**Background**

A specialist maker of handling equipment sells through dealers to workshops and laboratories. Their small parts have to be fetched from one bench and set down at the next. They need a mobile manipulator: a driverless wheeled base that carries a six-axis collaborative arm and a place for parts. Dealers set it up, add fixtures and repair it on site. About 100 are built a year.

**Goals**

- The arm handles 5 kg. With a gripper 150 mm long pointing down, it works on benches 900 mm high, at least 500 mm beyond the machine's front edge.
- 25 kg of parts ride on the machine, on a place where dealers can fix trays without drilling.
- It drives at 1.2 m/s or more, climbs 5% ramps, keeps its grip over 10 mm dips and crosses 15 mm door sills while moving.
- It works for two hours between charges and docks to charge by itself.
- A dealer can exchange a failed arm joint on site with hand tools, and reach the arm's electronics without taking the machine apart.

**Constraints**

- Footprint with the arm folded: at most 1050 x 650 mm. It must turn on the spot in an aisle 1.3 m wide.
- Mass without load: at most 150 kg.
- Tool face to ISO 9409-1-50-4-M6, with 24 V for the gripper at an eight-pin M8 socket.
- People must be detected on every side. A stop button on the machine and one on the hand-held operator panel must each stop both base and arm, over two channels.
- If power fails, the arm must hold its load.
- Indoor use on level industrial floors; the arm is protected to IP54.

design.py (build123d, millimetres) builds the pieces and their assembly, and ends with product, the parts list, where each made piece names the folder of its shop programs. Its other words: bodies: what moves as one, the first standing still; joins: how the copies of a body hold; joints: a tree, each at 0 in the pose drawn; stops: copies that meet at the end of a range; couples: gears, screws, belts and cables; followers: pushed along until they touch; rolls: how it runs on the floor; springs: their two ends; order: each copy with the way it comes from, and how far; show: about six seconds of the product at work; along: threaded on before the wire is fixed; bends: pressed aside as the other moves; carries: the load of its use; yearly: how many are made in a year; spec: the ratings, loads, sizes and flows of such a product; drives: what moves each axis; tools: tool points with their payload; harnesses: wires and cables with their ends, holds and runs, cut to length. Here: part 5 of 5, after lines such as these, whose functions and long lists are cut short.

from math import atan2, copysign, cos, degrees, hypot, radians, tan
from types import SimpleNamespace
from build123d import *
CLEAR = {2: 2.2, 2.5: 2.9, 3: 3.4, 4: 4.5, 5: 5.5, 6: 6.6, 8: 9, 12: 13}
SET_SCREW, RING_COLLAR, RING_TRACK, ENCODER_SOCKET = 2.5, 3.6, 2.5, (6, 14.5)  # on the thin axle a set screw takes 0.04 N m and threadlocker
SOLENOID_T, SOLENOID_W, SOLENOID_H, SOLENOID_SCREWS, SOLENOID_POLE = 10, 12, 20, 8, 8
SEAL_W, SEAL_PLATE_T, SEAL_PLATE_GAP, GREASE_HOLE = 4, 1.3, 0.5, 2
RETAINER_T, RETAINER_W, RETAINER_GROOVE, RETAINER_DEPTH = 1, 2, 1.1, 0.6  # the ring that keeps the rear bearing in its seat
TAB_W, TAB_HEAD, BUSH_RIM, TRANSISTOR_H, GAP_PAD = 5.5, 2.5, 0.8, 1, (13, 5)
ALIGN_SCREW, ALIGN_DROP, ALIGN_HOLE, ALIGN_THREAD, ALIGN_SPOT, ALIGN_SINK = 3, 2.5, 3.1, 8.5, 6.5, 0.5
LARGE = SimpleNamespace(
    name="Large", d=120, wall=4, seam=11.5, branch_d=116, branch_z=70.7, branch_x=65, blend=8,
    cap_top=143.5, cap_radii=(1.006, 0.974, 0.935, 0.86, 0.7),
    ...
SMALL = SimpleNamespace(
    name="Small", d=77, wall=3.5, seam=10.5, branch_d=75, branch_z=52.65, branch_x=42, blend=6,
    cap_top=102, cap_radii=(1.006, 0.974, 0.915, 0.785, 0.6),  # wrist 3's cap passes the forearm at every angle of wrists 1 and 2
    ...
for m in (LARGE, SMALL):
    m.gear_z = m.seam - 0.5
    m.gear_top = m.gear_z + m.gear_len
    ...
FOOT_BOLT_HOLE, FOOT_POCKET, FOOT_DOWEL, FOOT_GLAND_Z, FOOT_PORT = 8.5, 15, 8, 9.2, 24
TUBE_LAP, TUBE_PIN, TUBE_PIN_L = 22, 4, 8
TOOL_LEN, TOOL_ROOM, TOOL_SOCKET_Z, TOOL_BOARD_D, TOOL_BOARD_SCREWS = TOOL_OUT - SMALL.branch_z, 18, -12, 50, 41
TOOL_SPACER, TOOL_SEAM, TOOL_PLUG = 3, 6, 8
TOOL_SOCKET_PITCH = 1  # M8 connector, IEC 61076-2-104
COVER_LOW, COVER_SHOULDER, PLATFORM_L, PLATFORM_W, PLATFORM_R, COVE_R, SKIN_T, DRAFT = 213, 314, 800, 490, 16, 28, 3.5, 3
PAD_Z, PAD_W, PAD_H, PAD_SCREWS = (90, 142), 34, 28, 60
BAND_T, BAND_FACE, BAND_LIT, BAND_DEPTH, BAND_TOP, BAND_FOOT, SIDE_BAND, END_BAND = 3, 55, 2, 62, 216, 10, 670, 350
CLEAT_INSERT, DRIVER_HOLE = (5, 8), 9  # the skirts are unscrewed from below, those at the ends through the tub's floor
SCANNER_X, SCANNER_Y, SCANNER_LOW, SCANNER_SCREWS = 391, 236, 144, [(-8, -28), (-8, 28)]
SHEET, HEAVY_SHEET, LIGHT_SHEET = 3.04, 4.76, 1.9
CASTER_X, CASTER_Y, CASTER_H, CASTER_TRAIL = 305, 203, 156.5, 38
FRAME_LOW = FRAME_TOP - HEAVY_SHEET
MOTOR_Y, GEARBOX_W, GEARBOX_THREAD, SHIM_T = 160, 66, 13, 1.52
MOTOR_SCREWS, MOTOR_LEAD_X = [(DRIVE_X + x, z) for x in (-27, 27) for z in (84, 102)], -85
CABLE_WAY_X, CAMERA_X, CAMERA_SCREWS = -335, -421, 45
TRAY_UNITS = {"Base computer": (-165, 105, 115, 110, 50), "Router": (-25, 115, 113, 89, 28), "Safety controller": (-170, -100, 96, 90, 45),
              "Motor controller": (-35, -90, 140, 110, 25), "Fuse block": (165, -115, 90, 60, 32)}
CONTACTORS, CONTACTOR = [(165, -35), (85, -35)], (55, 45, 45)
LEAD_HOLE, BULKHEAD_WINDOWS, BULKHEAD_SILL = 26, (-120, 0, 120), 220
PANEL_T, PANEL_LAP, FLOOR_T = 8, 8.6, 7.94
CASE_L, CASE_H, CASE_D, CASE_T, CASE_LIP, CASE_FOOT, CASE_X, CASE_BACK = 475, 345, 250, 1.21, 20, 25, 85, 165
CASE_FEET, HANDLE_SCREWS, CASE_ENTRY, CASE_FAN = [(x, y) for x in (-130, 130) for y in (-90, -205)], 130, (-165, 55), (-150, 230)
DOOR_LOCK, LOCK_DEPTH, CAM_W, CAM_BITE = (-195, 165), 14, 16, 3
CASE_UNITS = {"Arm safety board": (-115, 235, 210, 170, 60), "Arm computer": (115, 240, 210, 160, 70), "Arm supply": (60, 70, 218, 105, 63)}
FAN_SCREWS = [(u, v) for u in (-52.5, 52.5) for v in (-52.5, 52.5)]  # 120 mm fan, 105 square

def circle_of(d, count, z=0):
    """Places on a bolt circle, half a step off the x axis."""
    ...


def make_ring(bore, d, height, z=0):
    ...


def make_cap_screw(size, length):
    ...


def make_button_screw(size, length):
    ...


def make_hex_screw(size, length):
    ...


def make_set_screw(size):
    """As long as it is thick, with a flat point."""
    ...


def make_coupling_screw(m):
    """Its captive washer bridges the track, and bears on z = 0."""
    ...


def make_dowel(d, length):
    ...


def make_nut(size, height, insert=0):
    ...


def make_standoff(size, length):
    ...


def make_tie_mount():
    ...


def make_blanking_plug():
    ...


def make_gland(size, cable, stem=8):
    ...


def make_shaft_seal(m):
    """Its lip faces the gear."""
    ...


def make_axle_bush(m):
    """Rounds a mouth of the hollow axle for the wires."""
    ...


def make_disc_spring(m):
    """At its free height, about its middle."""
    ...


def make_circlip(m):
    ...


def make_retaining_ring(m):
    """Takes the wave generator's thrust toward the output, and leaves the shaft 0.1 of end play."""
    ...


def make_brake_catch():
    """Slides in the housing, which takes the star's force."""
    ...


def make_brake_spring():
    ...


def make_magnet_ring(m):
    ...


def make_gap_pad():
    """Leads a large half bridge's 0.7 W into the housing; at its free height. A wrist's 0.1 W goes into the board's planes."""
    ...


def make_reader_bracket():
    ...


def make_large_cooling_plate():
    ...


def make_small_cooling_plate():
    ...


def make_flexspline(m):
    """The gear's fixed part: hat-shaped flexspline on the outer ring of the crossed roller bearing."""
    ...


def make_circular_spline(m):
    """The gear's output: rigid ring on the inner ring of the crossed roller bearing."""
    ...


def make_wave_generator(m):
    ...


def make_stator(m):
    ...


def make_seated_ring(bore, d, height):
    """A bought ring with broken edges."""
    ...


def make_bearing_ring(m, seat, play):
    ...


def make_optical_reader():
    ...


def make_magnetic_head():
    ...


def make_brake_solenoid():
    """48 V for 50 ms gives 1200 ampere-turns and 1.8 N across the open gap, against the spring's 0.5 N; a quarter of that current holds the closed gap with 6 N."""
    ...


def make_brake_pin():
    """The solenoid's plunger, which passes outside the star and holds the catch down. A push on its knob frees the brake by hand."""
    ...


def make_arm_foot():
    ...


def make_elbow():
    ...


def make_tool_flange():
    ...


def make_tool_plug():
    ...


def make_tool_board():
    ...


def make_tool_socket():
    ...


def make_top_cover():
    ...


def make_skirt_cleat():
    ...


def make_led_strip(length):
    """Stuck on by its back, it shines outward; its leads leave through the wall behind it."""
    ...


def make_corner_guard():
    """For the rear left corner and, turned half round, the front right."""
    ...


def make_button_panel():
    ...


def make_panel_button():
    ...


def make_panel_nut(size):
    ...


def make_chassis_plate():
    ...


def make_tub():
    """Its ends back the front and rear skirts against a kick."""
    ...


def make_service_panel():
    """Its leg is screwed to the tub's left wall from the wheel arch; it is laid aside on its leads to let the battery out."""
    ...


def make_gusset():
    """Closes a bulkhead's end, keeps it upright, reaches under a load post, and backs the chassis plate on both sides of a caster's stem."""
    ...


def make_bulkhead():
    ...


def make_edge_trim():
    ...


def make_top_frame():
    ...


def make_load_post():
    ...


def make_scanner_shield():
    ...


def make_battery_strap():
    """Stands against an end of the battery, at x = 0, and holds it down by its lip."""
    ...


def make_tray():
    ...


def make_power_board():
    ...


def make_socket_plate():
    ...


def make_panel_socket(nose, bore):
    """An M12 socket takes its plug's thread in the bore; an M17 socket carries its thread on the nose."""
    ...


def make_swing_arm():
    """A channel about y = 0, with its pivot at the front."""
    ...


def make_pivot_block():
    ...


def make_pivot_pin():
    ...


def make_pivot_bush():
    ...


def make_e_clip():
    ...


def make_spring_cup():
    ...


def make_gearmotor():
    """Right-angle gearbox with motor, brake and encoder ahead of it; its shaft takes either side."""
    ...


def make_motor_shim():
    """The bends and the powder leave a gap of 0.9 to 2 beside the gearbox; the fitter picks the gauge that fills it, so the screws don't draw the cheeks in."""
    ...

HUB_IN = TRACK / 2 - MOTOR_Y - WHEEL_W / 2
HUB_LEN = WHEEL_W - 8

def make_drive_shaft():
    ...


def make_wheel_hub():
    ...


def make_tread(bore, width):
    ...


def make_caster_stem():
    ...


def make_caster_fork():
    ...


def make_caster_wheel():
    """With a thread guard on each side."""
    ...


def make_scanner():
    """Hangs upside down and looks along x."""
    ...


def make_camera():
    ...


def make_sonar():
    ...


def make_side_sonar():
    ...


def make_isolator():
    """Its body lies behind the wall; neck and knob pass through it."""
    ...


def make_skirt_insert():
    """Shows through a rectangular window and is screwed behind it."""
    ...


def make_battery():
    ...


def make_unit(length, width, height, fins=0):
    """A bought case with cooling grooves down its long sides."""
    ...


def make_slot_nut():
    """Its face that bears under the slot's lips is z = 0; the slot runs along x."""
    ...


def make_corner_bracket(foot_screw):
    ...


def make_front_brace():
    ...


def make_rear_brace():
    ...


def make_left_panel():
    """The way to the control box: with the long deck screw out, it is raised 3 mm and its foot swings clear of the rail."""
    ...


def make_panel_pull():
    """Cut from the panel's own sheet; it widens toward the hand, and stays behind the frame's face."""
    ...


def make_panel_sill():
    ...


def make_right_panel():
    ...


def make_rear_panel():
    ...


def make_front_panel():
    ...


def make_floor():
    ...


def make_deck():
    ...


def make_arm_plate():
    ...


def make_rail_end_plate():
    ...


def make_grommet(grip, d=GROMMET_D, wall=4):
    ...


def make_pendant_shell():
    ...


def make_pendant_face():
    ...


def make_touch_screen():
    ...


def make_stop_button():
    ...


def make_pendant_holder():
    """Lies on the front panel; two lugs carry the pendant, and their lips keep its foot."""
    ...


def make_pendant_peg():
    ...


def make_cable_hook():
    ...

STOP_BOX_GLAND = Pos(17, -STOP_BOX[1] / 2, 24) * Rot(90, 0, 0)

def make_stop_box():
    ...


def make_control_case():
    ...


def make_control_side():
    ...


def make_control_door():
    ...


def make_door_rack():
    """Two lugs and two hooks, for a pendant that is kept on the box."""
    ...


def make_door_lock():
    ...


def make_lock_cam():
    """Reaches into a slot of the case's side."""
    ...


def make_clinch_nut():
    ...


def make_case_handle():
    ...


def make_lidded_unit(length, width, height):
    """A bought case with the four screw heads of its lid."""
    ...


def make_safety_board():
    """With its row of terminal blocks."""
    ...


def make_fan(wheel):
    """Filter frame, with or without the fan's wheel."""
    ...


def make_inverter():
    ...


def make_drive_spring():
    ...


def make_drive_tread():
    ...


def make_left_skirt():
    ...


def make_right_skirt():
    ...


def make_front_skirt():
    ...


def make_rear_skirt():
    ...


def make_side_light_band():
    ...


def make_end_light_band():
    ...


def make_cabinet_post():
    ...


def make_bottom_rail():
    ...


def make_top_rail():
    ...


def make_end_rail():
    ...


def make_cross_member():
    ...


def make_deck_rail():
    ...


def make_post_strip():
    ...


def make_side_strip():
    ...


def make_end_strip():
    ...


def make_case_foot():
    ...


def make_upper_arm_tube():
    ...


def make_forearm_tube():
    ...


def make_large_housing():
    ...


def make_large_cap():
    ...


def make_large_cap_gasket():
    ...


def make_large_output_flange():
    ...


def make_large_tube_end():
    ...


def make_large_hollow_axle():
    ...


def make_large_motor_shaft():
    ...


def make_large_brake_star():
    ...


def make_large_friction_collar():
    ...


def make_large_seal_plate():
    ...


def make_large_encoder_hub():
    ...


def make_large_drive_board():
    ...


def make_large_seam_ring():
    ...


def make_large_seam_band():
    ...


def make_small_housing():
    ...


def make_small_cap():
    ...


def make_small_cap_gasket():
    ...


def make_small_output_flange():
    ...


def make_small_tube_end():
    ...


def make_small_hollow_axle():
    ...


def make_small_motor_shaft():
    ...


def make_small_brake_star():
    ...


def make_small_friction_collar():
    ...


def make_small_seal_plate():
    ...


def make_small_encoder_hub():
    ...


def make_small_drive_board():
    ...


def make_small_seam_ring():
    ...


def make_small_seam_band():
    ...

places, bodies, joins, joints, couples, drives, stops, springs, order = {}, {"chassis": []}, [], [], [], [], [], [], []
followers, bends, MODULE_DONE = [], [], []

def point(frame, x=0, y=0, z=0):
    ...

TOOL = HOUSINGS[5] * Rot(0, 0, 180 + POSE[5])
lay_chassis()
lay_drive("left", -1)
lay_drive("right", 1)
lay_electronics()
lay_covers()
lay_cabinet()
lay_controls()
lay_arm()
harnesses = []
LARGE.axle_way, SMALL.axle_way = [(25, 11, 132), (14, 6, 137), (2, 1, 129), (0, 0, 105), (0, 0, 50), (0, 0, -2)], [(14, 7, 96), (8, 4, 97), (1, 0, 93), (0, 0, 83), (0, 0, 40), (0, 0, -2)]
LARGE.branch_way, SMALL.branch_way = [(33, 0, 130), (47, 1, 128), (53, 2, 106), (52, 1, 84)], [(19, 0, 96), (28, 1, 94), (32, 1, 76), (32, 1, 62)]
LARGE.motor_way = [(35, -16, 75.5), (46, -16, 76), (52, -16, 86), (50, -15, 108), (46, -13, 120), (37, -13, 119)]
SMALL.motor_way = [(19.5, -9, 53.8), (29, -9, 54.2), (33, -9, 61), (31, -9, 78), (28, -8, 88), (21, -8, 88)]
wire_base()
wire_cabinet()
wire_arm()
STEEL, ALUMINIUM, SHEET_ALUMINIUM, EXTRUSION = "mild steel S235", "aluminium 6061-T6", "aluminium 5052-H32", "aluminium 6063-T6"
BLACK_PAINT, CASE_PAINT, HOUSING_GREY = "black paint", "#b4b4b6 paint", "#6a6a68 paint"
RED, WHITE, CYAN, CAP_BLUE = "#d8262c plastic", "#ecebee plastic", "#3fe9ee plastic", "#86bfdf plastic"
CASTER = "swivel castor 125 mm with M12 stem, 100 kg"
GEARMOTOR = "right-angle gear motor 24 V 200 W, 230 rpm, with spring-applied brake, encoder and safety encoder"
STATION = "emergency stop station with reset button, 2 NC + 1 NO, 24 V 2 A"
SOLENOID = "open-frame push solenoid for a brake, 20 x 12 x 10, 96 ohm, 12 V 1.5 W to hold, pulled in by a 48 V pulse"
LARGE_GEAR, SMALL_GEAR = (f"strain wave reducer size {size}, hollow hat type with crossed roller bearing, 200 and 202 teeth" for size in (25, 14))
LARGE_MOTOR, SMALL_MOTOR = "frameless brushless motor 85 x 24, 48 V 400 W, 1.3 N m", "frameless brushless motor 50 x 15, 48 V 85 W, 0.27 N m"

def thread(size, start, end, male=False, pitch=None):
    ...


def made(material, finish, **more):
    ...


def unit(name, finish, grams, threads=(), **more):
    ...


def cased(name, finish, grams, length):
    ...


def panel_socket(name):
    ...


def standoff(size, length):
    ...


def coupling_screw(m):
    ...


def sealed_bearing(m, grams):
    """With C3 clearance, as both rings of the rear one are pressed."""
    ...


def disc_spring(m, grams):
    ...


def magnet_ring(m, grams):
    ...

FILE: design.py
def spline_threads(m):
    return [thread(m.screw, point(p), point(p, z=2.5 * m.screw)) for p in circle_of(m.spline_circle, m.spline_screws, m.gear_z)]


FAN_THREADS = [thread(4, (u, v, 0), (u, v, 14)) for u, v in FAN_SCREWS]
INSERT_THREADS = [thread(4, (s * PAD_SCREWS / 2, 0, -SKIN_T), (s * PAD_SCREWS / 2, 0, -SKIN_T - 8)) for s in (-1, 1)]

PIECES = {
    "Chassis plate": made(STEEL, BLACK_PAINT),
    "Tub": made(STEEL, BLACK_PAINT),
    "Bulkhead": made(STEEL, BLACK_PAINT),
    "Gusset": made(STEEL, BLACK_PAINT),
    "Top frame": made(STEEL, BLACK_PAINT),
    "Load post": made(STEEL, BLACK_PAINT),
    "Caster stem": unit(CASTER, "zinc steel", 130, [thread(12, (0, 0, CASTER_H), (0, 0, CASTER_H + 20), True, 1.75)]),
    "Caster fork": unit(CASTER, "#8d9096 paint", 330),
    "Caster wheel": unit(CASTER, "#2c2d30 plastic", 220),
    "Caster tread": unit(CASTER, "#77797c plastic", 120),
    "Swing arm": made(STEEL, BLACK_PAINT),
    "Pivot block": made(ALUMINIUM, "aluminium"),
    "Pivot pin": made("stainless steel 303", "stainless steel"),
    "Pivot bush": unit("wrapped flanged bronze plain bush 12 x 14 x 7", "bronze", 3),
    "Pivot clip": {"bought": "DIN6799 9"},
    "Drive spring": made("spring steel", "blackened steel"),
    "Spring cup": made(ALUMINIUM, "aluminium"),
    "Gearmotor": unit(GEARMOTOR, BLACK_PAINT, 2900, [thread(6, (x, s * GEARBOX_W / 2, z), (x, s * (GEARBOX_W / 2 - GEARBOX_THREAD), z)) for x, z in MOTOR_SCREWS for s in (-1, 1)]),
    "Motor shim": made("stainless steel 304", "stainless steel"),
    "Drive shaft": unit(GEARMOTOR, "steel", 350, [thread(6, (0, 0, HUB_IN + HUB_LEN - 0.5), (0, 0, HUB_IN + HUB_LEN - 14.5))]),
    "Wheel hub": made(ALUMINIUM, "aluminium"),
    "Drive tread": made("rubber NBR", "#2f62b4 rubber"),
    "Wheel washer": unit("mudguard washer 6.6 x 24 x 2", "zinc steel", 6),
    "Battery": unit("lithium NMC battery 24 V 40 Ah with BMS protection, thermistor, 80 A fuse, remote on input and one-way charge port", "#23364f plastic", 8500),
    "Battery switch": unit("battery isolating switch 48 V 100 A, neck M22", RED, 150, [thread(22, (0, 0, -SHEET), (0, 0, 7), True)]),
    "Switch nut": unit("panel nut M22 x 1.5", "nickel", 7, [thread(22, (0, 0, 0), (0, 0, 4))]),
    "Charger socket": panel_socket("M12 power panel connector, L-coded, 16 A, for a cable charger"),
    "Battery strap": made(SHEET_ALUMINIUM, "aluminium"),
    "Service panel": made(STEEL, "#d5d8dc paint"),
    "Tray": made(SHEET_ALUMINIUM, "aluminium"),
    "Base computer": cased("fanless computer 24 V 40 W", "#3a3d42 paint", 900, TRAY_UNITS["Base computer"][2]),
    "Router": cased("wireless router and switch 24 V 7 W", "white plastic", 250, TRAY_UNITS["Router"][2]),
    "Safety controller": cased("safety controller, two channels, with speed monitor for two encoders, contactor feedback and two two-pole safe brake outputs of 1 A, 24 V 5 W", "#e8c81e plastic", 450, TRAY_UNITS["Safety controller"][2]),
    "Motor controller": cased("motor controller 24 V, 2 x 40 A on screw terminals, with inrush limiter, a current limit for each motor and encoder inputs", "aluminium", 450, TRAY_UNITS["Motor controller"][2]),
    "Fuse block": cased("fuse block 32 V 100 A with negative bus and blade breakers 40 A, 25 A, 10 A, SAE type II: they reset when the battery is switched off", "black plastic", 200, TRAY_UNITS["Fuse block"][2]),
    "Contactor": cased("DC contactor 80 A with mirror contact, coil 24 V 3 W with suppressor", "#55585c plastic", 220, CONTACTOR[0]),
    "Power board": made("FR4", "green"),
    "Scanner": unit("safety laser scanner 270 degrees, 24 V 8 W", "black plastic", 1200, [thread(5, (x, y, FRAME_LOW), (x, y, FRAME_LOW - 10)) for x, y in SCANNER_SCREWS]),
    "Scanner shield": made(STEEL, BLACK_PAINT),
    "Depth camera": unit("stereo depth camera, USB, 5 V 3 W", "#1d2033 plastic", 190, [thread(5, (0, s * CAMERA_SCREWS / 2, FRAME_LOW), (0, s * CAMERA_SCREWS / 2, FRAME_LOW - 10)) for s in (-1, 1)]),
    "Sonar": unit("ultrasonic sensor with two transducers, 5 V", "#35363a plastic", 18),
    "Side sonar": unit("ultrasonic sensor with two transducers and an M16 stem, 5 V", "black plastic", 25, [thread(16, (0, 0, 0), (0, 0, -9), True)]),
    "Charging pad": unit("charging contact 30 A in its insulator", "stainless steel", 60, INSERT_THREADS),
    "Top cover": made("ABS", WHITE),
    "Left skirt": made("ABS", WHITE),
    "Right skirt": made("ABS", WHITE),
    "Front skirt": made("ABS", WHITE),
    "Rear skirt": made("ABS", WHITE),
    "Skirt cleat": made("ABS", WHITE),
    "Cleat insert": {"bought": f"INSERT M4x{CLEAT_INSERT[1]}"},
    "Side light band": made("acrylic", CYAN),
    "End light band": made("acrylic", CYAN),
    "Side LED strip": unit("self-adhesive LED strip 24 V 6 W", "white plastic", 25),
    "End LED strip": unit("self-adhesive LED strip 24 V 3 W", "white plastic", 12),
    "Corner guard": made("PETG", "black plastic"),
    "Button panel": made("steel DC01", BLACK_PAINT),
    "Power button": unit("lit push button 16 mm, two poles, 24 V 1 A", "#58d08a plastic", 12, [thread(16, (0, 0, 0), (0, 0, -22), True)]),
    "Reset button": unit("push button 16 mm, 24 V 1 A", "black plastic", 12, [thread(16, (0, 0, 0), (0, 0, -22), True)]),
    "Panel nut": unit("panel nut M16 x 1.5", "nickel", 4, [thread(16, (0, 0, 0), (0, 0, 4))]),
    "Socket plate": made(SHEET_ALUMINIUM, BLACK_PAINT),
    "Top socket": panel_socket("M17 power panel socket with leads, 4 poles of 20 A"),
    "Top stop socket": panel_socket("M12 panel socket with leads, 8 poles, A-coded"),
    "Top network socket": panel_socket("M12 panel socket with Cat6 lead, 8 poles, X-coded"),
    "Top halt socket": panel_socket("M12 panel socket with leads, 5 poles, A-coded"),
    "Cabinet post": made(EXTRUSION, "aluminium"),
    "Bottom rail": made(EXTRUSION, "aluminium"),
    "Top rail": made(EXTRUSION, "aluminium"),
    "End rail": made(EXTRUSION, "aluminium"),
    "Cross member": made(EXTRUSION, "aluminium"),
    "Deck rail": made(EXTRUSION, "aluminium"),
    "Post strip": made("PVC", "black plastic", flexible=True),
    "Side strip": made("PVC", "black plastic", flexible=True),
    "End strip": made("PVC", "black plastic", flexible=True),
    "Slot nut": unit("slot nut M6 for slot 8", "zinc steel", 9, [thread(6, (0, 0, 0), (0, 0, -4.5))]),
    "Corner bracket": unit("die-cast corner bracket 35 for slot 8", "aluminium", 30),
    "Cross bracket": unit("die-cast corner bracket 35 for slot 8, two holes for M6", "aluminium", 30),
    "Front brace": made(SHEET_ALUMINIUM, "aluminium"),
    "Rear brace": made(SHEET_ALUMINIUM, "aluminium"),
    "Left panel": made("acrylic", WHITE),
    "Panel pull": made("acrylic", WHITE),
    "Panel sill": made(ALUMINIUM, "aluminium"),
    "Right panel": made("acrylic", WHITE),
    "Front panel": made("acrylic", WHITE),
    "Rear panel": made("acrylic", WHITE),
    "Floor": made(SHEET_ALUMINIUM, "aluminium"),
    "Deck": made(SHEET_ALUMINIUM, "aluminium"),
    "Arm plate": made(ALUMINIUM, "aluminium"),
    "Rail end plate": made(SHEET_ALUMINIUM, BLACK_PAINT),
    "Deck grommet": unit("rubber grommet 44, grip 3", "black rubber", 7, material="rubber"),
    "Floor grommet": unit("rubber grommet 44, grip 8", "black rubber", 10, material="rubber"),
    "Tray grommet": unit("rubber grommet 26, grip 3", "black rubber", 3, material="rubber"),
    "Motor lead grommet": unit("rubber grommet 26, grip 5", "black rubber", 4, material="rubber"),
    "Edge trim": unit("adhesive-lined edge trim for 3 mm sheet, 70 long", "black plastic", 2),
    "Case grommet": unit("rubber grommet 44, grip 1.2", "black rubber", 6, material="rubber"),
    "Pendant shell": made("ABS", "#b9b4ad plastic"),
    "Pendant face": made(SHEET_ALUMINIUM, "#a3bccf paint"),
    "Touch screen": unit("touch screen 12 inch with link board, 12 V 8 W", "#3c6a8c plastic", 650),
    "Pendant stop button": unit("emergency stop button 16 mm, 2 NC, 24 V 2 A", RED, 35, [thread(16, (0, 0, 0), (0, 0, -24), True)]),
    "Freedrive button": unit("push button 16 mm, 24 V 1 A, for guiding the arm by hand", "black plastic", 12, [thread(16, (0, 0, 0), (0, 0, -22), True)]),
    "Pendant holder": made(SHEET_ALUMINIUM, "aluminium"),
    "Pendant peg": made(ALUMINIUM, "aluminium"),
    "Cable hook": made(SHEET_ALUMINIUM, "aluminium"),
    "Pendant gland": {"bought": "GLAND M16", "finish": "black plastic"},
    "Stop cable gland": {"bought": "GLAND M12", "finish": "black plastic"},
    "Side wall gland": unit("cable gland M16, thread 12 long", "black plastic", 8, [thread(16, (0, 0, 0), (0, 0, -12), True)]),
    "Front wall gland": unit("cable gland M12, thread 12 long", "black plastic", 5, [thread(12, (0, 0, 0), (0, 0, -12), True)]),
    "Gland nut": unit("panel nut M12 x 1.5", "nickel", 3, [thread(12, (0, 0, 0), (0, 0, 4))]),
    "Mains gland": {"bought": "GLAND M16", "finish": "black plastic"},
    "Blanking plug": unit("blanking plug M16 x 1.5", "black plastic", 2, [thread(16, (0, 0, 0), (0, 0, -8), True)]),
    "Arm cable gland": {"bought": "GLAND M12", "finish": "nickel"},
    "Stop box": unit(STATION, "#e9d227 plastic", 220, [thread(12, point(STOP_BOX_GLAND), point(STOP_BOX_GLAND, z=-12))]),
    "Station stop button": unit(STATION, RED, 35),
    "Station reset button": unit(STATION, "black plastic", 12),
    "Control case": made("steel DC01", CASE_PAINT),
    "Control side": made("steel DC01", CASE_PAINT),
    "Control door": made("steel DC01", CASE_PAINT),
    "Door rack": made("steel DC01", CASE_PAINT),
    "Lock cam": made("steel DC01", CASE_PAINT),
    "Door lock": unit("quarter-turn lock with double-bit insert, body M16", "black plastic", 25,
                      [thread(16, (0, 0, 0), (0, 0, -LOCK_DEPTH), True), thread(4, (0, 0, -LOCK_DEPTH), (0, 0, -5))]),
    "Case foot": made("acetal (POM)", "black plastic"),
    "Case handle": unit("bow handle, 130 between its M6 threads", "black plastic", 70, [thread(6, (s * HANDLE_SCREWS / 2, 0, 0), (s * HANDLE_SCREWS / 2, 0, 14)) for s in (-1, 1)]),
    "Arm safety board": cased("arm safety control unit 48 V with a slow 8 A fuse in the arm's feed, braking resistor and I/O terminals", "aluminium", 1700, CASE_UNITS["Arm safety board"][2]),
    "Arm computer": cased("control computer 12 V 40 W", "aluminium", 1500, CASE_UNITS["Arm computer"][2]),
    "Arm supply": cased("power supply 230 V to 48 V 600 W and 12 V 75 W, fused", "zinc steel", 2200, CASE_UNITS["Arm supply"][2]),
    "Filter fan": unit("filter fan 120 mm, 12 V 3 W", "black plastic", 220, FAN_THREADS),
    "Outlet filter": unit("outlet filter 120 mm", "black plastic", 70, FAN_THREADS),
    "Inverter": unit("sine inverter 24 V to 230 V 1000 W with residual current cut-out", "#2f5d9c paint", 3200),
    "Arm foot": made(ALUMINIUM, "aluminium"),
    "Foot dowel": {"bought": "ISO2338 8x20"},
    "Tube pin": {"bought": f"ISO2338 {TUBE_PIN}x{TUBE_PIN_L}"},
    "Upper arm tube": made(ALUMINIUM, "aluminium"),
    "Forearm tube": made(ALUMINIUM, "aluminium"),
    "Elbow": made("aluminium A356", HOUSING_GREY),
    "Tool flange": made(ALUMINIUM, "aluminium"),
    "Tool board": made("FR4", "green"),
    "Tool socket": unit("M8 x 1 panel connector, 8 pins", "nickel", 5, [thread(8, (0, 0, 0), (0, 0, -8), True, TOOL_SOCKET_PITCH)]),
    "Tool plug": unit("push-in plug for an 8 mm hole", "white plastic", 0.3, material="LDPE"),
    "Board spacer": unit("nylon spacer 2.7 x 5 x 3", "white plastic", 0.1),
    "Reader bracket": made(ALUMINIUM, "aluminium"),
    "Optical reader": unit("optical encoder reader, two channels, 5 V", "#4b3f38 plastic", 3),
    "Magnetic head": unit("absolute magnetic encoder read head, 5 V", "#1f6b3a plastic", 1),
    "Brake solenoid": unit(SOLENOID, "zinc steel", 8, [thread(2, (0, s * SOLENOID_SCREWS / 2, 0), (0, s * SOLENOID_SCREWS / 2, 3.2)) for s in (-1, 1)]),
    "Brake pin": unit(SOLENOID, "steel", 1.5),
    "Brake catch": made("alloy steel 42CrMo4", "steel"),
    "Brake spring": made("spring steel", "steel"),
    "Large housing": made("aluminium A356", HOUSING_GREY),
    "Large cap": made("ABS", CAP_BLUE),
    "Large cap gasket": made("foam", "black rubber"),
    "Large output flange": made("aluminium 7075-T6", "aluminium"),
    "Large tube end": made(ALUMINIUM, "aluminium"),
    "Large hollow axle": made(ALUMINIUM, "aluminium"),
    "Large motor shaft": made("alloy steel 42CrMo4", "steel"),
    "Large brake star": made("stainless steel 304", "stainless steel"),
    "Large friction collar": made("phosphor bronze", "bronze"),
    "Large seal plate": made(ALUMINIUM, "aluminium"),
    "Large encoder hub": made(ALUMINIUM, "aluminium"),
    "Large drive board": made("FR4", "green"),
    "Large cooling plate": made(SHEET_ALUMINIUM, "aluminium"),
    "Large seam ring": made("PTFE", "#dcdfe4 plastic", flexible=True),
    "Large seam band": made("rubber NBR", "black rubber"),
    "Large flexspline": unit(LARGE_GEAR, "steel", 600),
    "Large circular spline": unit(LARGE_GEAR, "steel", 520, spline_threads(LARGE)),
    "Large wave generator": unit(LARGE_GEAR, "steel", 190),
    "Large stator": unit(LARGE_MOTOR, "copper", 600),
    "Large rotor": unit(LARGE_MOTOR, "blackened steel", 150),
    "Large bearing outer ring": sealed_bearing(LARGE, 11),
    "Large bearing inner ring": sealed_bearing(LARGE, 9),
    "Large disc spring": disc_spring(LARGE, 3),
    "Large circlip": unit(f"circlip DIN 471, {LARGE.star_seat} x {LARGE.clip_t}", "blackened steel", 1.8, flexible=True),
    "Large retaining ring": unit(f"internal snap ring without lugs, for a bore of {LARGE.bearing_d}, {RETAINER_T} thick", "blackened steel", 1.7, flexible=True),
    "Large shaft seal": unit(f"shaft seal {LARGE.collar_d} x {LARGE.seal_d} x {SEAL_W}, NBR", "black rubber", 4, material="rubber NBR"),
    "Large axle bush": unit(f"push-in nylon cable bush for a bore of {LARGE.axle_bore}", "white plastic", 0.3, material="PA6"),
    "Large gap pad": unit(f"adhesive thermal gap pad {GAP_PAD[0]} x {GAP_PAD[1]}, 3 W/mK", "#8e93a8 rubber", 1, material="silicone"),
    "Large wave spring": unit("wave spring washer for bearing " + LARGE.bearing + ", 2 free, 1 fitted at 60 N", "steel", 1.5),
    "Large code disc": unit(f"optical encoder disc {LARGE.disc_d} mm", "chrome", 2),
    "Large magnet ring": magnet_ring(LARGE, 14),
    "Small housing": made("aluminium A356", HOUSING_GREY),
    "Small cap": made("ABS", CAP_BLUE),
    "Small cap gasket": made("foam", "black rubber"),
    "Small output flange": made("aluminium 7075-T6", "aluminium"),
    "Small tube end": made(ALUMINIUM, "aluminium"),
    "Small hollow axle": made(ALUMINIUM, "aluminium"),
    "Small motor shaft": made("alloy steel 42CrMo4", "steel"),
    "Small brake star": made("stainless steel 304", "stainless steel"),
    "Small friction collar": made("phosphor bronze", "bronze"),
    "Small seal plate": made(ALUMINIUM, "aluminium"),
    "Small encoder hub": made(ALUMINIUM, "aluminium"),
    "Small drive board": made("FR4", "green"),
    "Small cooling plate": made(SHEET_ALUMINIUM, "aluminium"),
    "Small seam ring": made("PTFE", "#dcdfe4 plastic", flexible=True),
    "Small seam band": made("rubber NBR", "black rubber"),
    "Small flexspline": unit(SMALL_GEAR, "steel", 210),
    "Small circular spline": unit(SMALL_GEAR, "steel", 150, spline_threads(SMALL)),
    "Small wave generator": unit(SMALL_GEAR, "steel", 50),
    "Small stator": unit(SMALL_MOTOR, "copper", 115),
    "Small rotor": unit(SMALL_MOTOR, "blackened steel", 36),
    "Small bearing outer ring": sealed_bearing(SMALL, 4),
    "Small bearing inner ring": sealed_bearing(SMALL, 3),
    "Small disc spring": disc_spring(SMALL, 0.5),
    "Small circlip": unit(f"circlip DIN 471, {SMALL.star_seat} x {SMALL.clip_t}", "blackened steel", 0.6, flexible=True),
    "Small retaining ring": unit(f"internal snap ring without lugs, for a bore of {SMALL.bearing_d}, {RETAINER_T} thick", "blackened steel", 1.1, flexible=True),
    "Small shaft seal": unit(f"shaft seal {SMALL.collar_d} x {SMALL.seal_d} x {SEAL_W}, NBR", "black rubber", 1.2, material="rubber NBR"),
    "Small axle bush": unit(f"push-in nylon cable bush for a bore of {SMALL.axle_bore}", "white plastic", 0.1, material="PA6"),
    "Small wave spring": unit("wave spring washer for bearing " + SMALL.bearing + ", 2 free, 1 fitted at 30 N", "steel", 0.5),
    "Small code disc": unit(f"optical encoder disc {SMALL.disc_d} mm", "chrome", 0.5),
    "Small magnet ring": magnet_ring(SMALL, 2),
    "Cap screw M2x4": {"bought": "ISO4762 M2x4"},
    "Cap screw M2.5x10": {"bought": "ISO4762 M2.5x10"},
    "Cap screw M2.5x25": {"bought": "ISO4762 M2.5x25"},
    "Cap screw M3x12": {"bought": "ISO4762 M3x12"},
    "Cap screw M3x20": {"bought": "ISO4762 M3x20"},
    "Cap screw M4x16": {"bought": "ISO4762 M4x16"},
    "Cap screw M4x30": {"bought": "ISO4762 M4x30"},
    "Cap screw M6x35": {"bought": "ISO4762 M6x35"},
    "Cap screw M8x20": {"bought": "ISO4762 M8x20"},
    "Cap screw M8x30": {"bought": "ISO4762 M8x30"},
    "Button screw M3x6": {"bought": "ISO7380 M3x6", "finish": "zinc steel"},
    "Button screw M3x8": {"bought": "ISO7380 M3x8", "finish": "zinc steel"},
    "Button screw M4x8": {"bought": "ISO7380 M4x8", "finish": "zinc steel"},
    "Button screw M4x12": {"bought": "ISO7380 M4x12", "finish": "zinc steel"},
    "Button screw M4x16": {"bought": "ISO7380 M4x16", "finish": "zinc steel"},
    "Button screw M5x10": {"bought": "ISO7380 M5x10", "finish": "zinc steel"},
    "Button screw M6x10": {"bought": "ISO7380 M6x10", "finish": "zinc steel"},
    "Button screw M6x12": {"bought": "ISO7380 M6x12", "finish": "zinc steel"},
    "Button screw M6x16": {"bought": "ISO7380 M6x16", "finish": "zinc steel"},
    "Button screw M6x20": {"bought": "ISO7380 M6x20", "finish": "zinc steel"},
    "Button screw M6x30": {"bought": "ISO7380 M6x30", "finish": "zinc steel"},
    "Button screw M8x20": {"bought": "ISO7380 M8x20", "finish": "zinc steel"},
    "Large alignment screw": {"bought": f"ISO4762 M{ALIGN_SCREW}x{LARGE.align_len}", "finish": "zinc steel"},
    "Small alignment screw": {"bought": f"ISO4762 M{ALIGN_SCREW}x{SMALL.align_len}", "finish": "zinc steel"},
    "Set screw M2.5": {"bought": "ISO4026 M2.5x2.5"},
    "Coupling screw M3": coupling_screw(SMALL),
    "Coupling screw M4": coupling_screw(LARGE),
    "Standoff M3x6": standoff(3, 6),
    "Standoff M3x15": standoff(3, 15),
    "Standoff M3x18": standoff(3, 18),
    "Standoff M3x20": standoff(3, 20),
    "Standoff M5x15": standoff(5, 15),
    "Standoff M5x45": standoff(5, 45),
    "Standoff M5x55": standoff(5, 55),
    "Guide screw": {"bought": "ISO4017 M6x120"},
    "Hexagon screw M6x12": {"bought": "ISO4017 M6x12", "finish": "zinc steel"},
    "Panel washer": unit("thick washer 6.4 x 17 x 3, DIN 7349", "zinc steel", 4.6),
    "Tie mount": unit("self-adhesive cable tie mount 12.5 mm", "white plastic", 0.3),
    "Earth stud": {"bought": "ISO7380 M4x12", "finish": "zinc steel"},
    "Frame earth stud": {"bought": "ISO7380 M4x16", "finish": "zinc steel"},
    "Nut M4": {"bought": "ISO4032 M4"},
    "Lock nut M6": {"bought": "ISO7040 M6"},
    "Lock nut M12": {"bought": "ISO7040 M12"},
    "Clinch nut M4": {"bought": "CLINCH M4"},
}
for name, piece in PIECES.items():
    if "bought" not in piece:
        piece["folder"] = name.lower().replace(" ", "_")


def copies(piece, shape):
    return [place * shape for place in places[piece]]


if __name__ == "__main__":
    assembly = Compound(children=[
        *copies("Chassis plate", make_chassis_plate()),  # Chassis plate
        *copies("Tub", make_tub()),  # Tub
        *copies("Bulkhead", make_bulkhead()),  # Bulkhead
        *copies("Gusset", make_gusset()),  # Gusset
        *copies("Top frame", make_top_frame()),  # Top frame
        *copies("Load post", make_load_post()),  # Load post
        *copies("Caster stem", make_caster_stem()),  # Caster stem
        *copies("Caster fork", make_caster_fork()),  # Caster fork
        *copies("Caster wheel", make_caster_wheel()),  # Caster wheel
        *copies("Caster tread", make_tread(104, 30)),  # Caster tread
        *copies("Swing arm", make_swing_arm()),  # Swing arm
        *copies("Pivot block", make_pivot_block()),  # Pivot block
        *copies("Pivot pin", make_pivot_pin()),  # Pivot pin
        *copies("Pivot bush", make_pivot_bush()),  # Pivot bush
        *copies("Pivot clip", make_e_clip()),  # Pivot clip
        *copies("Drive spring", make_drive_spring()),  # Drive spring
        *copies("Spring cup", make_spring_cup()),  # Spring cup
        *copies("Gearmotor", make_gearmotor()),  # Gearmotor
        *copies("Motor shim", make_motor_shim()),  # Motor shim
        *copies("Drive shaft", make_drive_shaft()),  # Drive shaft
        *copies("Wheel hub", make_wheel_hub()),  # Wheel hub
        *copies("Drive tread", make_drive_tread()),  # Drive tread
        *copies("Wheel washer", make_ring(CLEAR[6], 24, 2)),  # Wheel washer
        *copies("Battery", make_battery()),  # Battery
        *copies("Battery switch", make_isolator()),  # Battery switch
        *copies("Switch nut", make_panel_nut(22)),  # Switch nut
        *copies("Charger socket", make_panel_socket(15, 12)),  # Charger socket
        *copies("Battery strap", make_battery_strap()),  # Battery strap
        *copies("Service panel", make_service_panel()),  # Service panel
        *copies("Tray", make_tray()),  # Tray
        *copies("Base computer", make_unit(*TRAY_UNITS["Base computer"][2:], 10)),  # Base computer
        *copies("Router", make_unit(*TRAY_UNITS["Router"][2:])),  # Router
        *copies("Safety controller", make_unit(*TRAY_UNITS["Safety controller"][2:], 3)),  # Safety controller
        *copies("Motor controller", make_unit(*TRAY_UNITS["Motor controller"][2:], 12)),  # Motor controller
        *copies("Fuse block", make_unit(*TRAY_UNITS["Fuse block"][2:], 3)),  # Fuse block
        *copies("Contactor", make_unit(*CONTACTOR)),  # Contactor
        *copies("Power board", make_power_board()),  # Power board
        *copies("Scanner", make_scanner()),  # Scanner
        *copies("Scanner shield", make_scanner_shield()),  # Scanner shield
        *copies("Depth camera", make_camera()),  # Depth camera
        *copies("Sonar", make_sonar()),  # Sonar
        *copies("Side sonar", make_side_sonar()),  # Side sonar
        *copies("Charging pad", make_skirt_insert()),  # Charging pad
        *copies("Top cover", make_top_cover()),  # Top cover
        *copies("Left skirt", make_left_skirt()),  # Left skirt
        *copies("Right skirt", make_right_skirt()),  # Right skirt
        *copies("Front skirt", make_front_skirt()),  # Front skirt
        *copies("Rear skirt", make_rear_skirt()),  # Rear skirt
        *copies("Skirt cleat", make_skirt_cleat()),  # Skirt cleat
        *copies("Cleat insert", make_ring(4, *CLEAT_INSERT, -CLEAT_INSERT[1])),  # Cleat insert
        *copies("Side light band", make_side_light_band()),  # Side light band
        *copies("End light band", make_end_light_band()),  # End light band
        *copies("Side LED strip", make_led_strip(SIDE_BAND - 30)),  # Side LED strip
        *copies("End LED strip", make_led_strip(END_BAND - 30)),  # End LED strip
        *copies("Corner guard", make_corner_guard()),  # Corner guard
        *copies("Button panel", make_button_panel()),  # Button panel
        *copies("Power button", make_panel_button()),  # Power button
        *copies("Reset button", make_panel_button()),  # Reset button
        *copies("Panel nut", make_panel_nut(16)),  # Panel nut
        *copies("Socket plate", make_socket_plate()),  # Socket plate
        *copies("Top socket", make_panel_socket(17, 14)),  # Top socket
        *copies("Top stop socket", make_panel_socket(15, 12)),  # Top stop socket
        *copies("Top network socket", make_panel_socket(15, 12)),  # Top network socket
        *copies("Top halt socket", make_panel_socket(15, 12)),  # Top halt socket
        *copies("Cabinet post", make_cabinet_post()),  # Cabinet post
        *copies("Bottom rail", make_bottom_rail()),  # Bottom rail
        *copies("Top rail", make_top_rail()),  # Top rail
        *copies("End rail", make_end_rail()),  # End rail
        *copies("Cross member", make_cross_member()),  # Cross member
        *copies("Deck rail", make_deck_rail()),  # Deck rail
        *copies("Post strip", make_post_strip()),  # Post strip
        *copies("Side strip", make_side_strip()),  # Side strip
        *copies("End strip", make_end_strip()),  # End strip
        *copies("Slot nut", make_slot_nut()),  # Slot nut
        *copies("Corner bracket", make_corner_bracket(8)),  # Corner bracket
        *copies("Cross bracket", make_corner_bracket(6)),  # Cross bracket
        *copies("Front brace", make_front_brace()),  # Front brace
        *copies("Rear brace", make_rear_brace()),  # Rear brace
        *copies("Left panel", make_left_panel()),  # Left panel
        *copies("Panel pull", make_panel_pull()),  # Panel pull
        *copies("Panel sill", make_panel_sill()),  # Panel sill
        *copies("Right panel", make_right_panel()),  # Right panel
        *copies("Front panel", make_front_panel()),  # Front panel
        *copies("Rear panel", make_rear_panel()),  # Rear panel
        *copies("Floor", make_floor()),  # Floor
        *copies("Deck", make_deck()),  # Deck
        *copies("Arm plate", make_arm_plate()),  # Arm plate
        *copies("Rail end plate", make_rail_end_plate()),  # Rail end plate
        *copies("Deck grommet", make_grommet(SHEET)),  # Deck grommet
        *copies("Floor grommet", make_grommet(FLOOR_T)),  # Floor grommet
        *copies("Tray grommet", make_grommet(SHEET, LEAD_HOLE, 2.5)),  # Tray grommet
        *copies("Motor lead grommet", make_grommet(HEAVY_SHEET, LEAD_HOLE, 2.5)),  # Motor lead grommet
        *copies("Edge trim", make_edge_trim()),  # Edge trim
        *copies("Case grommet", make_grommet(CASE_T)),  # Case grommet
        *copies("Pendant shell", make_pendant_shell()),  # Pendant shell
        *copies("Pendant face", make_pendant_face()),  # Pendant face
        *copies("Touch screen", make_touch_screen()),  # Touch screen
        *copies("Pendant stop button", make_stop_button()),  # Pendant stop button
        *copies("Freedrive button", make_panel_button()),  # Freedrive button
        *copies("Pendant holder", make_pendant_holder()),  # Pendant holder
        *copies("Pendant peg", make_pendant_peg()),  # Pendant peg
        *copies("Cable hook", make_cable_hook()),  # Cable hook
        *copies("Pendant gland", make_gland(16, 10)),  # Pendant gland
        *copies("Stop cable gland", make_gland(12, 5)),  # Stop cable gland
        *copies("Side wall gland", make_gland(16, 10, 12)),  # Side wall gland
        *copies("Front wall gland", make_gland(12, 5, 12)),  # Front wall gland
        *copies("Gland nut", make_panel_nut(12)),  # Gland nut
        *copies("Mains gland", make_gland(16, 7.1)),  # Mains gland
        *copies("Blanking plug", make_blanking_plug()),  # Blanking plug
        *copies("Arm cable gland", make_gland(12, 7)),  # Arm cable gland
        *copies("Stop box", make_stop_box()),  # Stop box
        *copies("Station stop button", make_stop_button()),  # Station stop button
        *copies("Station reset button", make_panel_button()),  # Station reset button
        *copies("Control case", make_control_case()),  # Control case
        *copies("Control side", make_control_side()),  # Control side
        *copies("Control door", make_control_door()),  # Control door
        *copies("Door rack", make_door_rack()),  # Door rack
        *copies("Lock cam", make_lock_cam()),  # Lock cam
        *copies("Door lock", make_door_lock()),  # Door lock
        *copies("Case foot", make_case_foot()),  # Case foot
        *copies("Case handle", make_case_handle()),  # Case handle
        *copies("Arm safety board", make_safety_board()),  # Arm safety board
        *copies("Arm computer", make_lidded_unit(*CASE_UNITS["Arm computer"][2:])),  # Arm computer
        *copies("Arm supply", make_unit(*CASE_UNITS["Arm supply"][2:], 14)),  # Arm supply
        *copies("Filter fan", make_fan(True)),  # Filter fan
        *copies("Outlet filter", make_fan(False)),  # Outlet filter
        *copies("Inverter", make_inverter()),  # Inverter
        *copies("Arm foot", make_arm_foot()),  # Arm foot
        *copies("Foot dowel", make_dowel(FOOT_DOWEL, 20)),  # Foot dowel
        *copies("Tube pin", make_dowel(TUBE_PIN, TUBE_PIN_L)),  # Tube pin
        *copies("Upper arm tube", make_upper_arm_tube()),  # Upper arm tube
        *copies("Forearm tube", make_forearm_tube()),  # Forearm tube
        *copies("Elbow", make_elbow()),  # Elbow
        *copies("Tool flange", make_tool_flange()),  # Tool flange
        *copies("Tool board", make_tool_board()),  # Tool board
        *copies("Tool socket", make_tool_socket()),  # Tool socket
        *copies("Tool plug", make_tool_plug()),  # Tool plug
        *copies("Board spacer", make_ring(2.7, 5, TOOL_SPACER)),  # Board spacer
        *copies("Reader bracket", make_reader_bracket()),  # Reader bracket
        *copies("Optical reader", make_optical_reader()),  # Optical reader
        *copies("Magnetic head", make_magnetic_head()),  # Magnetic head
        *copies("Brake solenoid", make_brake_solenoid()),  # Brake solenoid
        *copies("Brake pin", make_brake_pin()),  # Brake pin
        *copies("Brake catch", make_brake_catch()),  # Brake catch
        *copies("Brake spring", make_brake_spring()),  # Brake spring
        *copies("Large housing", make_large_housing()),  # Large housing
        *copies("Large cap", make_large_cap()),  # Large cap
        *copies("Large cap gasket", make_large_cap_gasket()),  # Large cap gasket
        *copies("Large output flange", make_large_output_flange()),  # Large output flange
        *copies("Large tube end", make_large_tube_end()),  # Large tube end
        *copies("Large hollow axle", make_large_hollow_axle()),  # Large hollow axle
        *copies("Large motor shaft", make_large_motor_shaft()),  # Large motor shaft
        *copies("Large brake star", make_large_brake_star()),  # Large brake star
        *copies("Large friction collar", make_large_friction_collar()),  # Large friction collar
        *copies("Large seal plate", make_large_seal_plate()),  # Large seal plate
        *copies("Large encoder hub", make_large_encoder_hub()),  # Large encoder hub
        *copies("Large drive board", make_large_drive_board()),  # Large drive board
        *copies("Large cooling plate", make_large_cooling_plate()),  # Large cooling plate
        *copies("Large seam ring", make_large_seam_ring()),  # Large seam ring
        *copies("Large seam band", make_large_seam_band()),  # Large seam band
        *copies("Large flexspline", make_flexspline(LARGE)),  # Large flexspline
        *copies("Large circular spline", make_circular_spline(LARGE)),  # Large circular spline

        *copies("Large wave generator", make_wave_generator(LARGE)),  # Large wave generator
        *copies("Large stator", make_stator(LARGE)),  # Large stator
        *copies("Large rotor", make_seated_ring(LARGE.rotor_seat, LARGE.rotor_d, LARGE.stator_len - 2)),  # Large rotor
        *copies("Large bearing outer ring", make_bearing_ring(LARGE, LARGE.bearing_d, 0.06)),  # Large bearing outer ring
        *copies("Large bearing inner ring", make_bearing_ring(LARGE, LARGE.bearing_bore, 0)),  # Large bearing inner ring
        *copies("Large disc spring", make_disc_spring(LARGE)),  # Large disc spring
        *copies("Large circlip", make_circlip(LARGE)),  # Large circlip
        *copies("Large retaining ring", make_retaining_ring(LARGE)),  # Large retaining ring
        *copies("Large shaft seal", make_shaft_seal(LARGE)),  # Large shaft seal
        *copies("Large axle bush", make_axle_bush(LARGE)),  # Large axle bush
        *copies("Large gap pad", make_gap_pad()),  # Large gap pad
        *copies("Large wave spring", make_ring(LARGE.bearing_d - 5, LARGE.bearing_d - 0.4, 1)),  # Large wave spring
        *copies("Large code disc", make_ring(LARGE.disc_seat, LARGE.disc_d, 0.6)),  # Large code disc
        *copies("Large magnet ring", make_magnet_ring(LARGE)),  # Large magnet ring
        *copies("Small housing", make_small_housing()),  # Small housing
        *copies("Small cap", make_small_cap()),  # Small cap
        *copies("Small cap gasket", make_small_cap_gasket()),  # Small cap gasket
        *copies("Small output flange", make_small_output_flange()),  # Small output flange
        *copies("Small tube end", make_small_tube_end()),  # Small tube end
        *copies("Small hollow axle", make_small_hollow_axle()),  # Small hollow axle
        *copies("Small motor shaft", make_small_motor_shaft()),  # Small motor shaft
        *copies("Small brake star", make_small_brake_star()),  # Small brake star
        *copies("Small friction collar", make_small_friction_collar()),  # Small friction collar
        *copies("Small seal plate", make_small_seal_plate()),  # Small seal plate
        *copies("Small encoder hub", make_small_encoder_hub()),  # Small encoder hub
        *copies("Small drive board", make_small_drive_board()),  # Small drive board
        *copies("Small cooling plate", make_small_cooling_plate()),  # Small cooling plate
        *copies("Small seam ring", make_small_seam_ring()),  # Small seam ring
        *copies("Small seam band", make_small_seam_band()),  # Small seam band
        *copies("Small flexspline", make_flexspline(SMALL)),  # Small flexspline
        *copies("Small circular spline", make_circular_spline(SMALL)),  # Small circular spline
        *copies("Small wave generator", make_wave_generator(SMALL)),  # Small wave generator
        *copies("Small stator", make_stator(SMALL)),  # Small stator
        *copies("Small rotor", make_seated_ring(SMALL.rotor_seat, SMALL.rotor_d, SMALL.stator_len - 2)),  # Small rotor
        *copies("Small bearing outer ring", make_bearing_ring(SMALL, SMALL.bearing_d, 0.06)),  # Small bearing outer ring
        *copies("Small bearing inner ring", make_bearing_ring(SMALL, SMALL.bearing_bore, 0)),  # Small bearing inner ring
        *copies("Small disc spring", make_disc_spring(SMALL)),  # Small disc spring
        *copies("Small circlip", make_circlip(SMALL)),  # Small circlip
        *copies("Small retaining ring", make_retaining_ring(SMALL)),  # Small retaining ring
        *copies("Small shaft seal", make_shaft_seal(SMALL)),  # Small shaft seal
        *copies("Small axle bush", make_axle_bush(SMALL)),  # Small axle bush
        *copies("Small wave spring", make_ring(SMALL.bearing_d - 5, SMALL.bearing_d - 0.4, 1)),  # Small wave spring
        *copies("Small code disc", make_ring(SMALL.disc_seat, SMALL.disc_d, 0.6)),  # Small code disc
        *copies("Small magnet ring", make_magnet_ring(SMALL)),  # Small magnet ring
        *copies("Cap screw M2x4", make_cap_screw(2, 4)),  # Cap screw M2x4
        *copies("Cap screw M2.5x10", make_cap_screw(2.5, 10)),  # Cap screw M2.5x10
        *copies("Cap screw M2.5x25", make_cap_screw(2.5, 25)),  # Cap screw M2.5x25
        *copies("Cap screw M3x12", make_cap_screw(3, 12)),  # Cap screw M3x12
        *copies("Cap screw M3x20", make_cap_screw(3, 20)),  # Cap screw M3x20
        *copies("Cap screw M4x16", make_cap_screw(4, 16)),  # Cap screw M4x16
        *copies("Cap screw M4x30", make_cap_screw(4, 30)),  # Cap screw M4x30
        *copies("Cap screw M6x35", make_cap_screw(6, 35)),  # Cap screw M6x35
        *copies("Cap screw M8x20", make_cap_screw(8, 20)),  # Cap screw M8x20
        *copies("Cap screw M8x30", make_cap_screw(8, 30)),  # Cap screw M8x30
        *copies("Button screw M3x6", make_button_screw(3, 6)),  # Button screw M3x6
        *copies("Button screw M3x8", make_button_screw(3, 8)),  # Button screw M3x8
        *copies("Button screw M4x8", make_button_screw(4, 8)),  # Button screw M4x8
        *copies("Button screw M4x12", make_button_screw(4, 12)),  # Button screw M4x12
        *copies("Button screw M4x16", make_button_screw(4, 16)),  # Button screw M4x16
        *copies("Button screw M5x10", make_button_screw(5, 10)),  # Button screw M5x10
        *copies("Button screw M6x10", make_button_screw(6, 10)),  # Button screw M6x10
        *copies("Button screw M6x12", make_button_screw(6, 12)),  # Button screw M6x12
        *copies("Button screw M6x16", make_button_screw(6, 16)),  # Button screw M6x16
        *copies("Button screw M6x20", make_button_screw(6, 20)),  # Button screw M6x20
        *copies("Button screw M6x30", make_button_screw(6, 30)),  # Button screw M6x30
        *copies("Button screw M8x20", make_button_screw(8, 20)),  # Button screw M8x20
        *copies("Large alignment screw", make_cap_screw(ALIGN_SCREW, LARGE.align_len)),  # Large alignment screw
        *copies("Small alignment screw", make_cap_screw(ALIGN_SCREW, SMALL.align_len)),  # Small alignment screw
        *copies("Set screw M2.5", make_set_screw(SET_SCREW)),  # Set screw M2.5
        *copies("Coupling screw M3", make_coupling_screw(SMALL)),  # Coupling screw M3
        *copies("Coupling screw M4", make_coupling_screw(LARGE)),  # Coupling screw M4
        *copies("Standoff M3x6", make_standoff(3, 6)),  # Standoff M3x6
        *copies("Standoff M3x15", make_standoff(3, 15)),  # Standoff M3x15
        *copies("Standoff M3x18", make_standoff(3, 18)),  # Standoff M3x18
        *copies("Standoff M3x20", make_standoff(3, 20)),  # Standoff M3x20
        *copies("Standoff M5x15", make_standoff(5, 15)),  # Standoff M5x15
        *copies("Standoff M5x45", make_standoff(5, 45)),  # Standoff M5x45
        *copies("Standoff M5x55", make_standoff(5, 55)),  # Standoff M5x55
        *copies("Guide screw", make_hex_screw(6, 120)),  # Guide screw
        *copies("Hexagon screw M6x12", make_hex_screw(6, 12)),  # Hexagon screw M6x12
        *copies("Panel washer", make_ring(6.4, 17, 3)),  # Panel washer
        *copies("Tie mount", make_tie_mount()),  # Tie mount
        *copies("Earth stud", make_button_screw(4, 12)),  # Earth stud
        *copies("Frame earth stud", make_button_screw(4, 16)),  # Frame earth stud
        *copies("Nut M4", make_nut(4, 3.2)),  # Nut M4
        *copies("Lock nut M6", make_nut(6, 5.2, 1.8)),  # Lock nut M6
        *copies("Lock nut M12", make_nut(12, 10.8, 3.6)),  # Lock nut M12
        *copies("Clinch nut M4", make_clinch_nut()),  # Clinch nut M4
    ])

product = {
    "name": "Mobile manipulator",
    "yearly": 100,
    "pieces": PIECES,
    "bodies": bodies,
    "joins": joins,
    "joints": joints,
    "stops": stops,
    "couples": couples,
    "followers": followers,
    "bends": bends,
    "springs": springs,
    "drives": drives,
    "tools": [{"on": "Tool flange-1", "at": point(TOOL, z=-TOOL_LEN), "payload_kg": 5}],
    "rolls": {"along": [-1, 0, 0], "wheels": [["left wheel", "Drive tread-1"], ["right wheel", "Drive tread-2"],
              *([f"{corner} caster", f"Caster tread-{k + 1}"] for k, corner in enumerate(("front left", "rear left", "rear right", "front right")))]},
    "harnesses": harnesses,
    "order": order,
    "show": [
        {"move": {"roll": 400}, "seconds": 1.5},
        {"move": {"base": -90, "shoulder": 12, "elbow": 160, "wrist 1": -82, "wrist 2": -86, "wrist 3": 180}, "seconds": 2},
        {"move": {"shoulder": -30, "elbow": 180, "wrist 1": -60}, "seconds": 0.8},
        {"move": {"base": -12, "shoulder": -40, "elbow": 212, "wrist 1": -82, "wrist 3": -180}, "seconds": 2.2}],
    "carries": [{"on": ["Deck rail-1", "Deck rail-2"], "newtons": 250}],
    "spec": {"grams": 130000,  # an estimate: base 65 kg, arm 18.4, control box 15, pendant 1.5, cabinet and inverter 30
             "volts": 24, "mates": [["Tool flange-1", "PCD 50"]]},
}
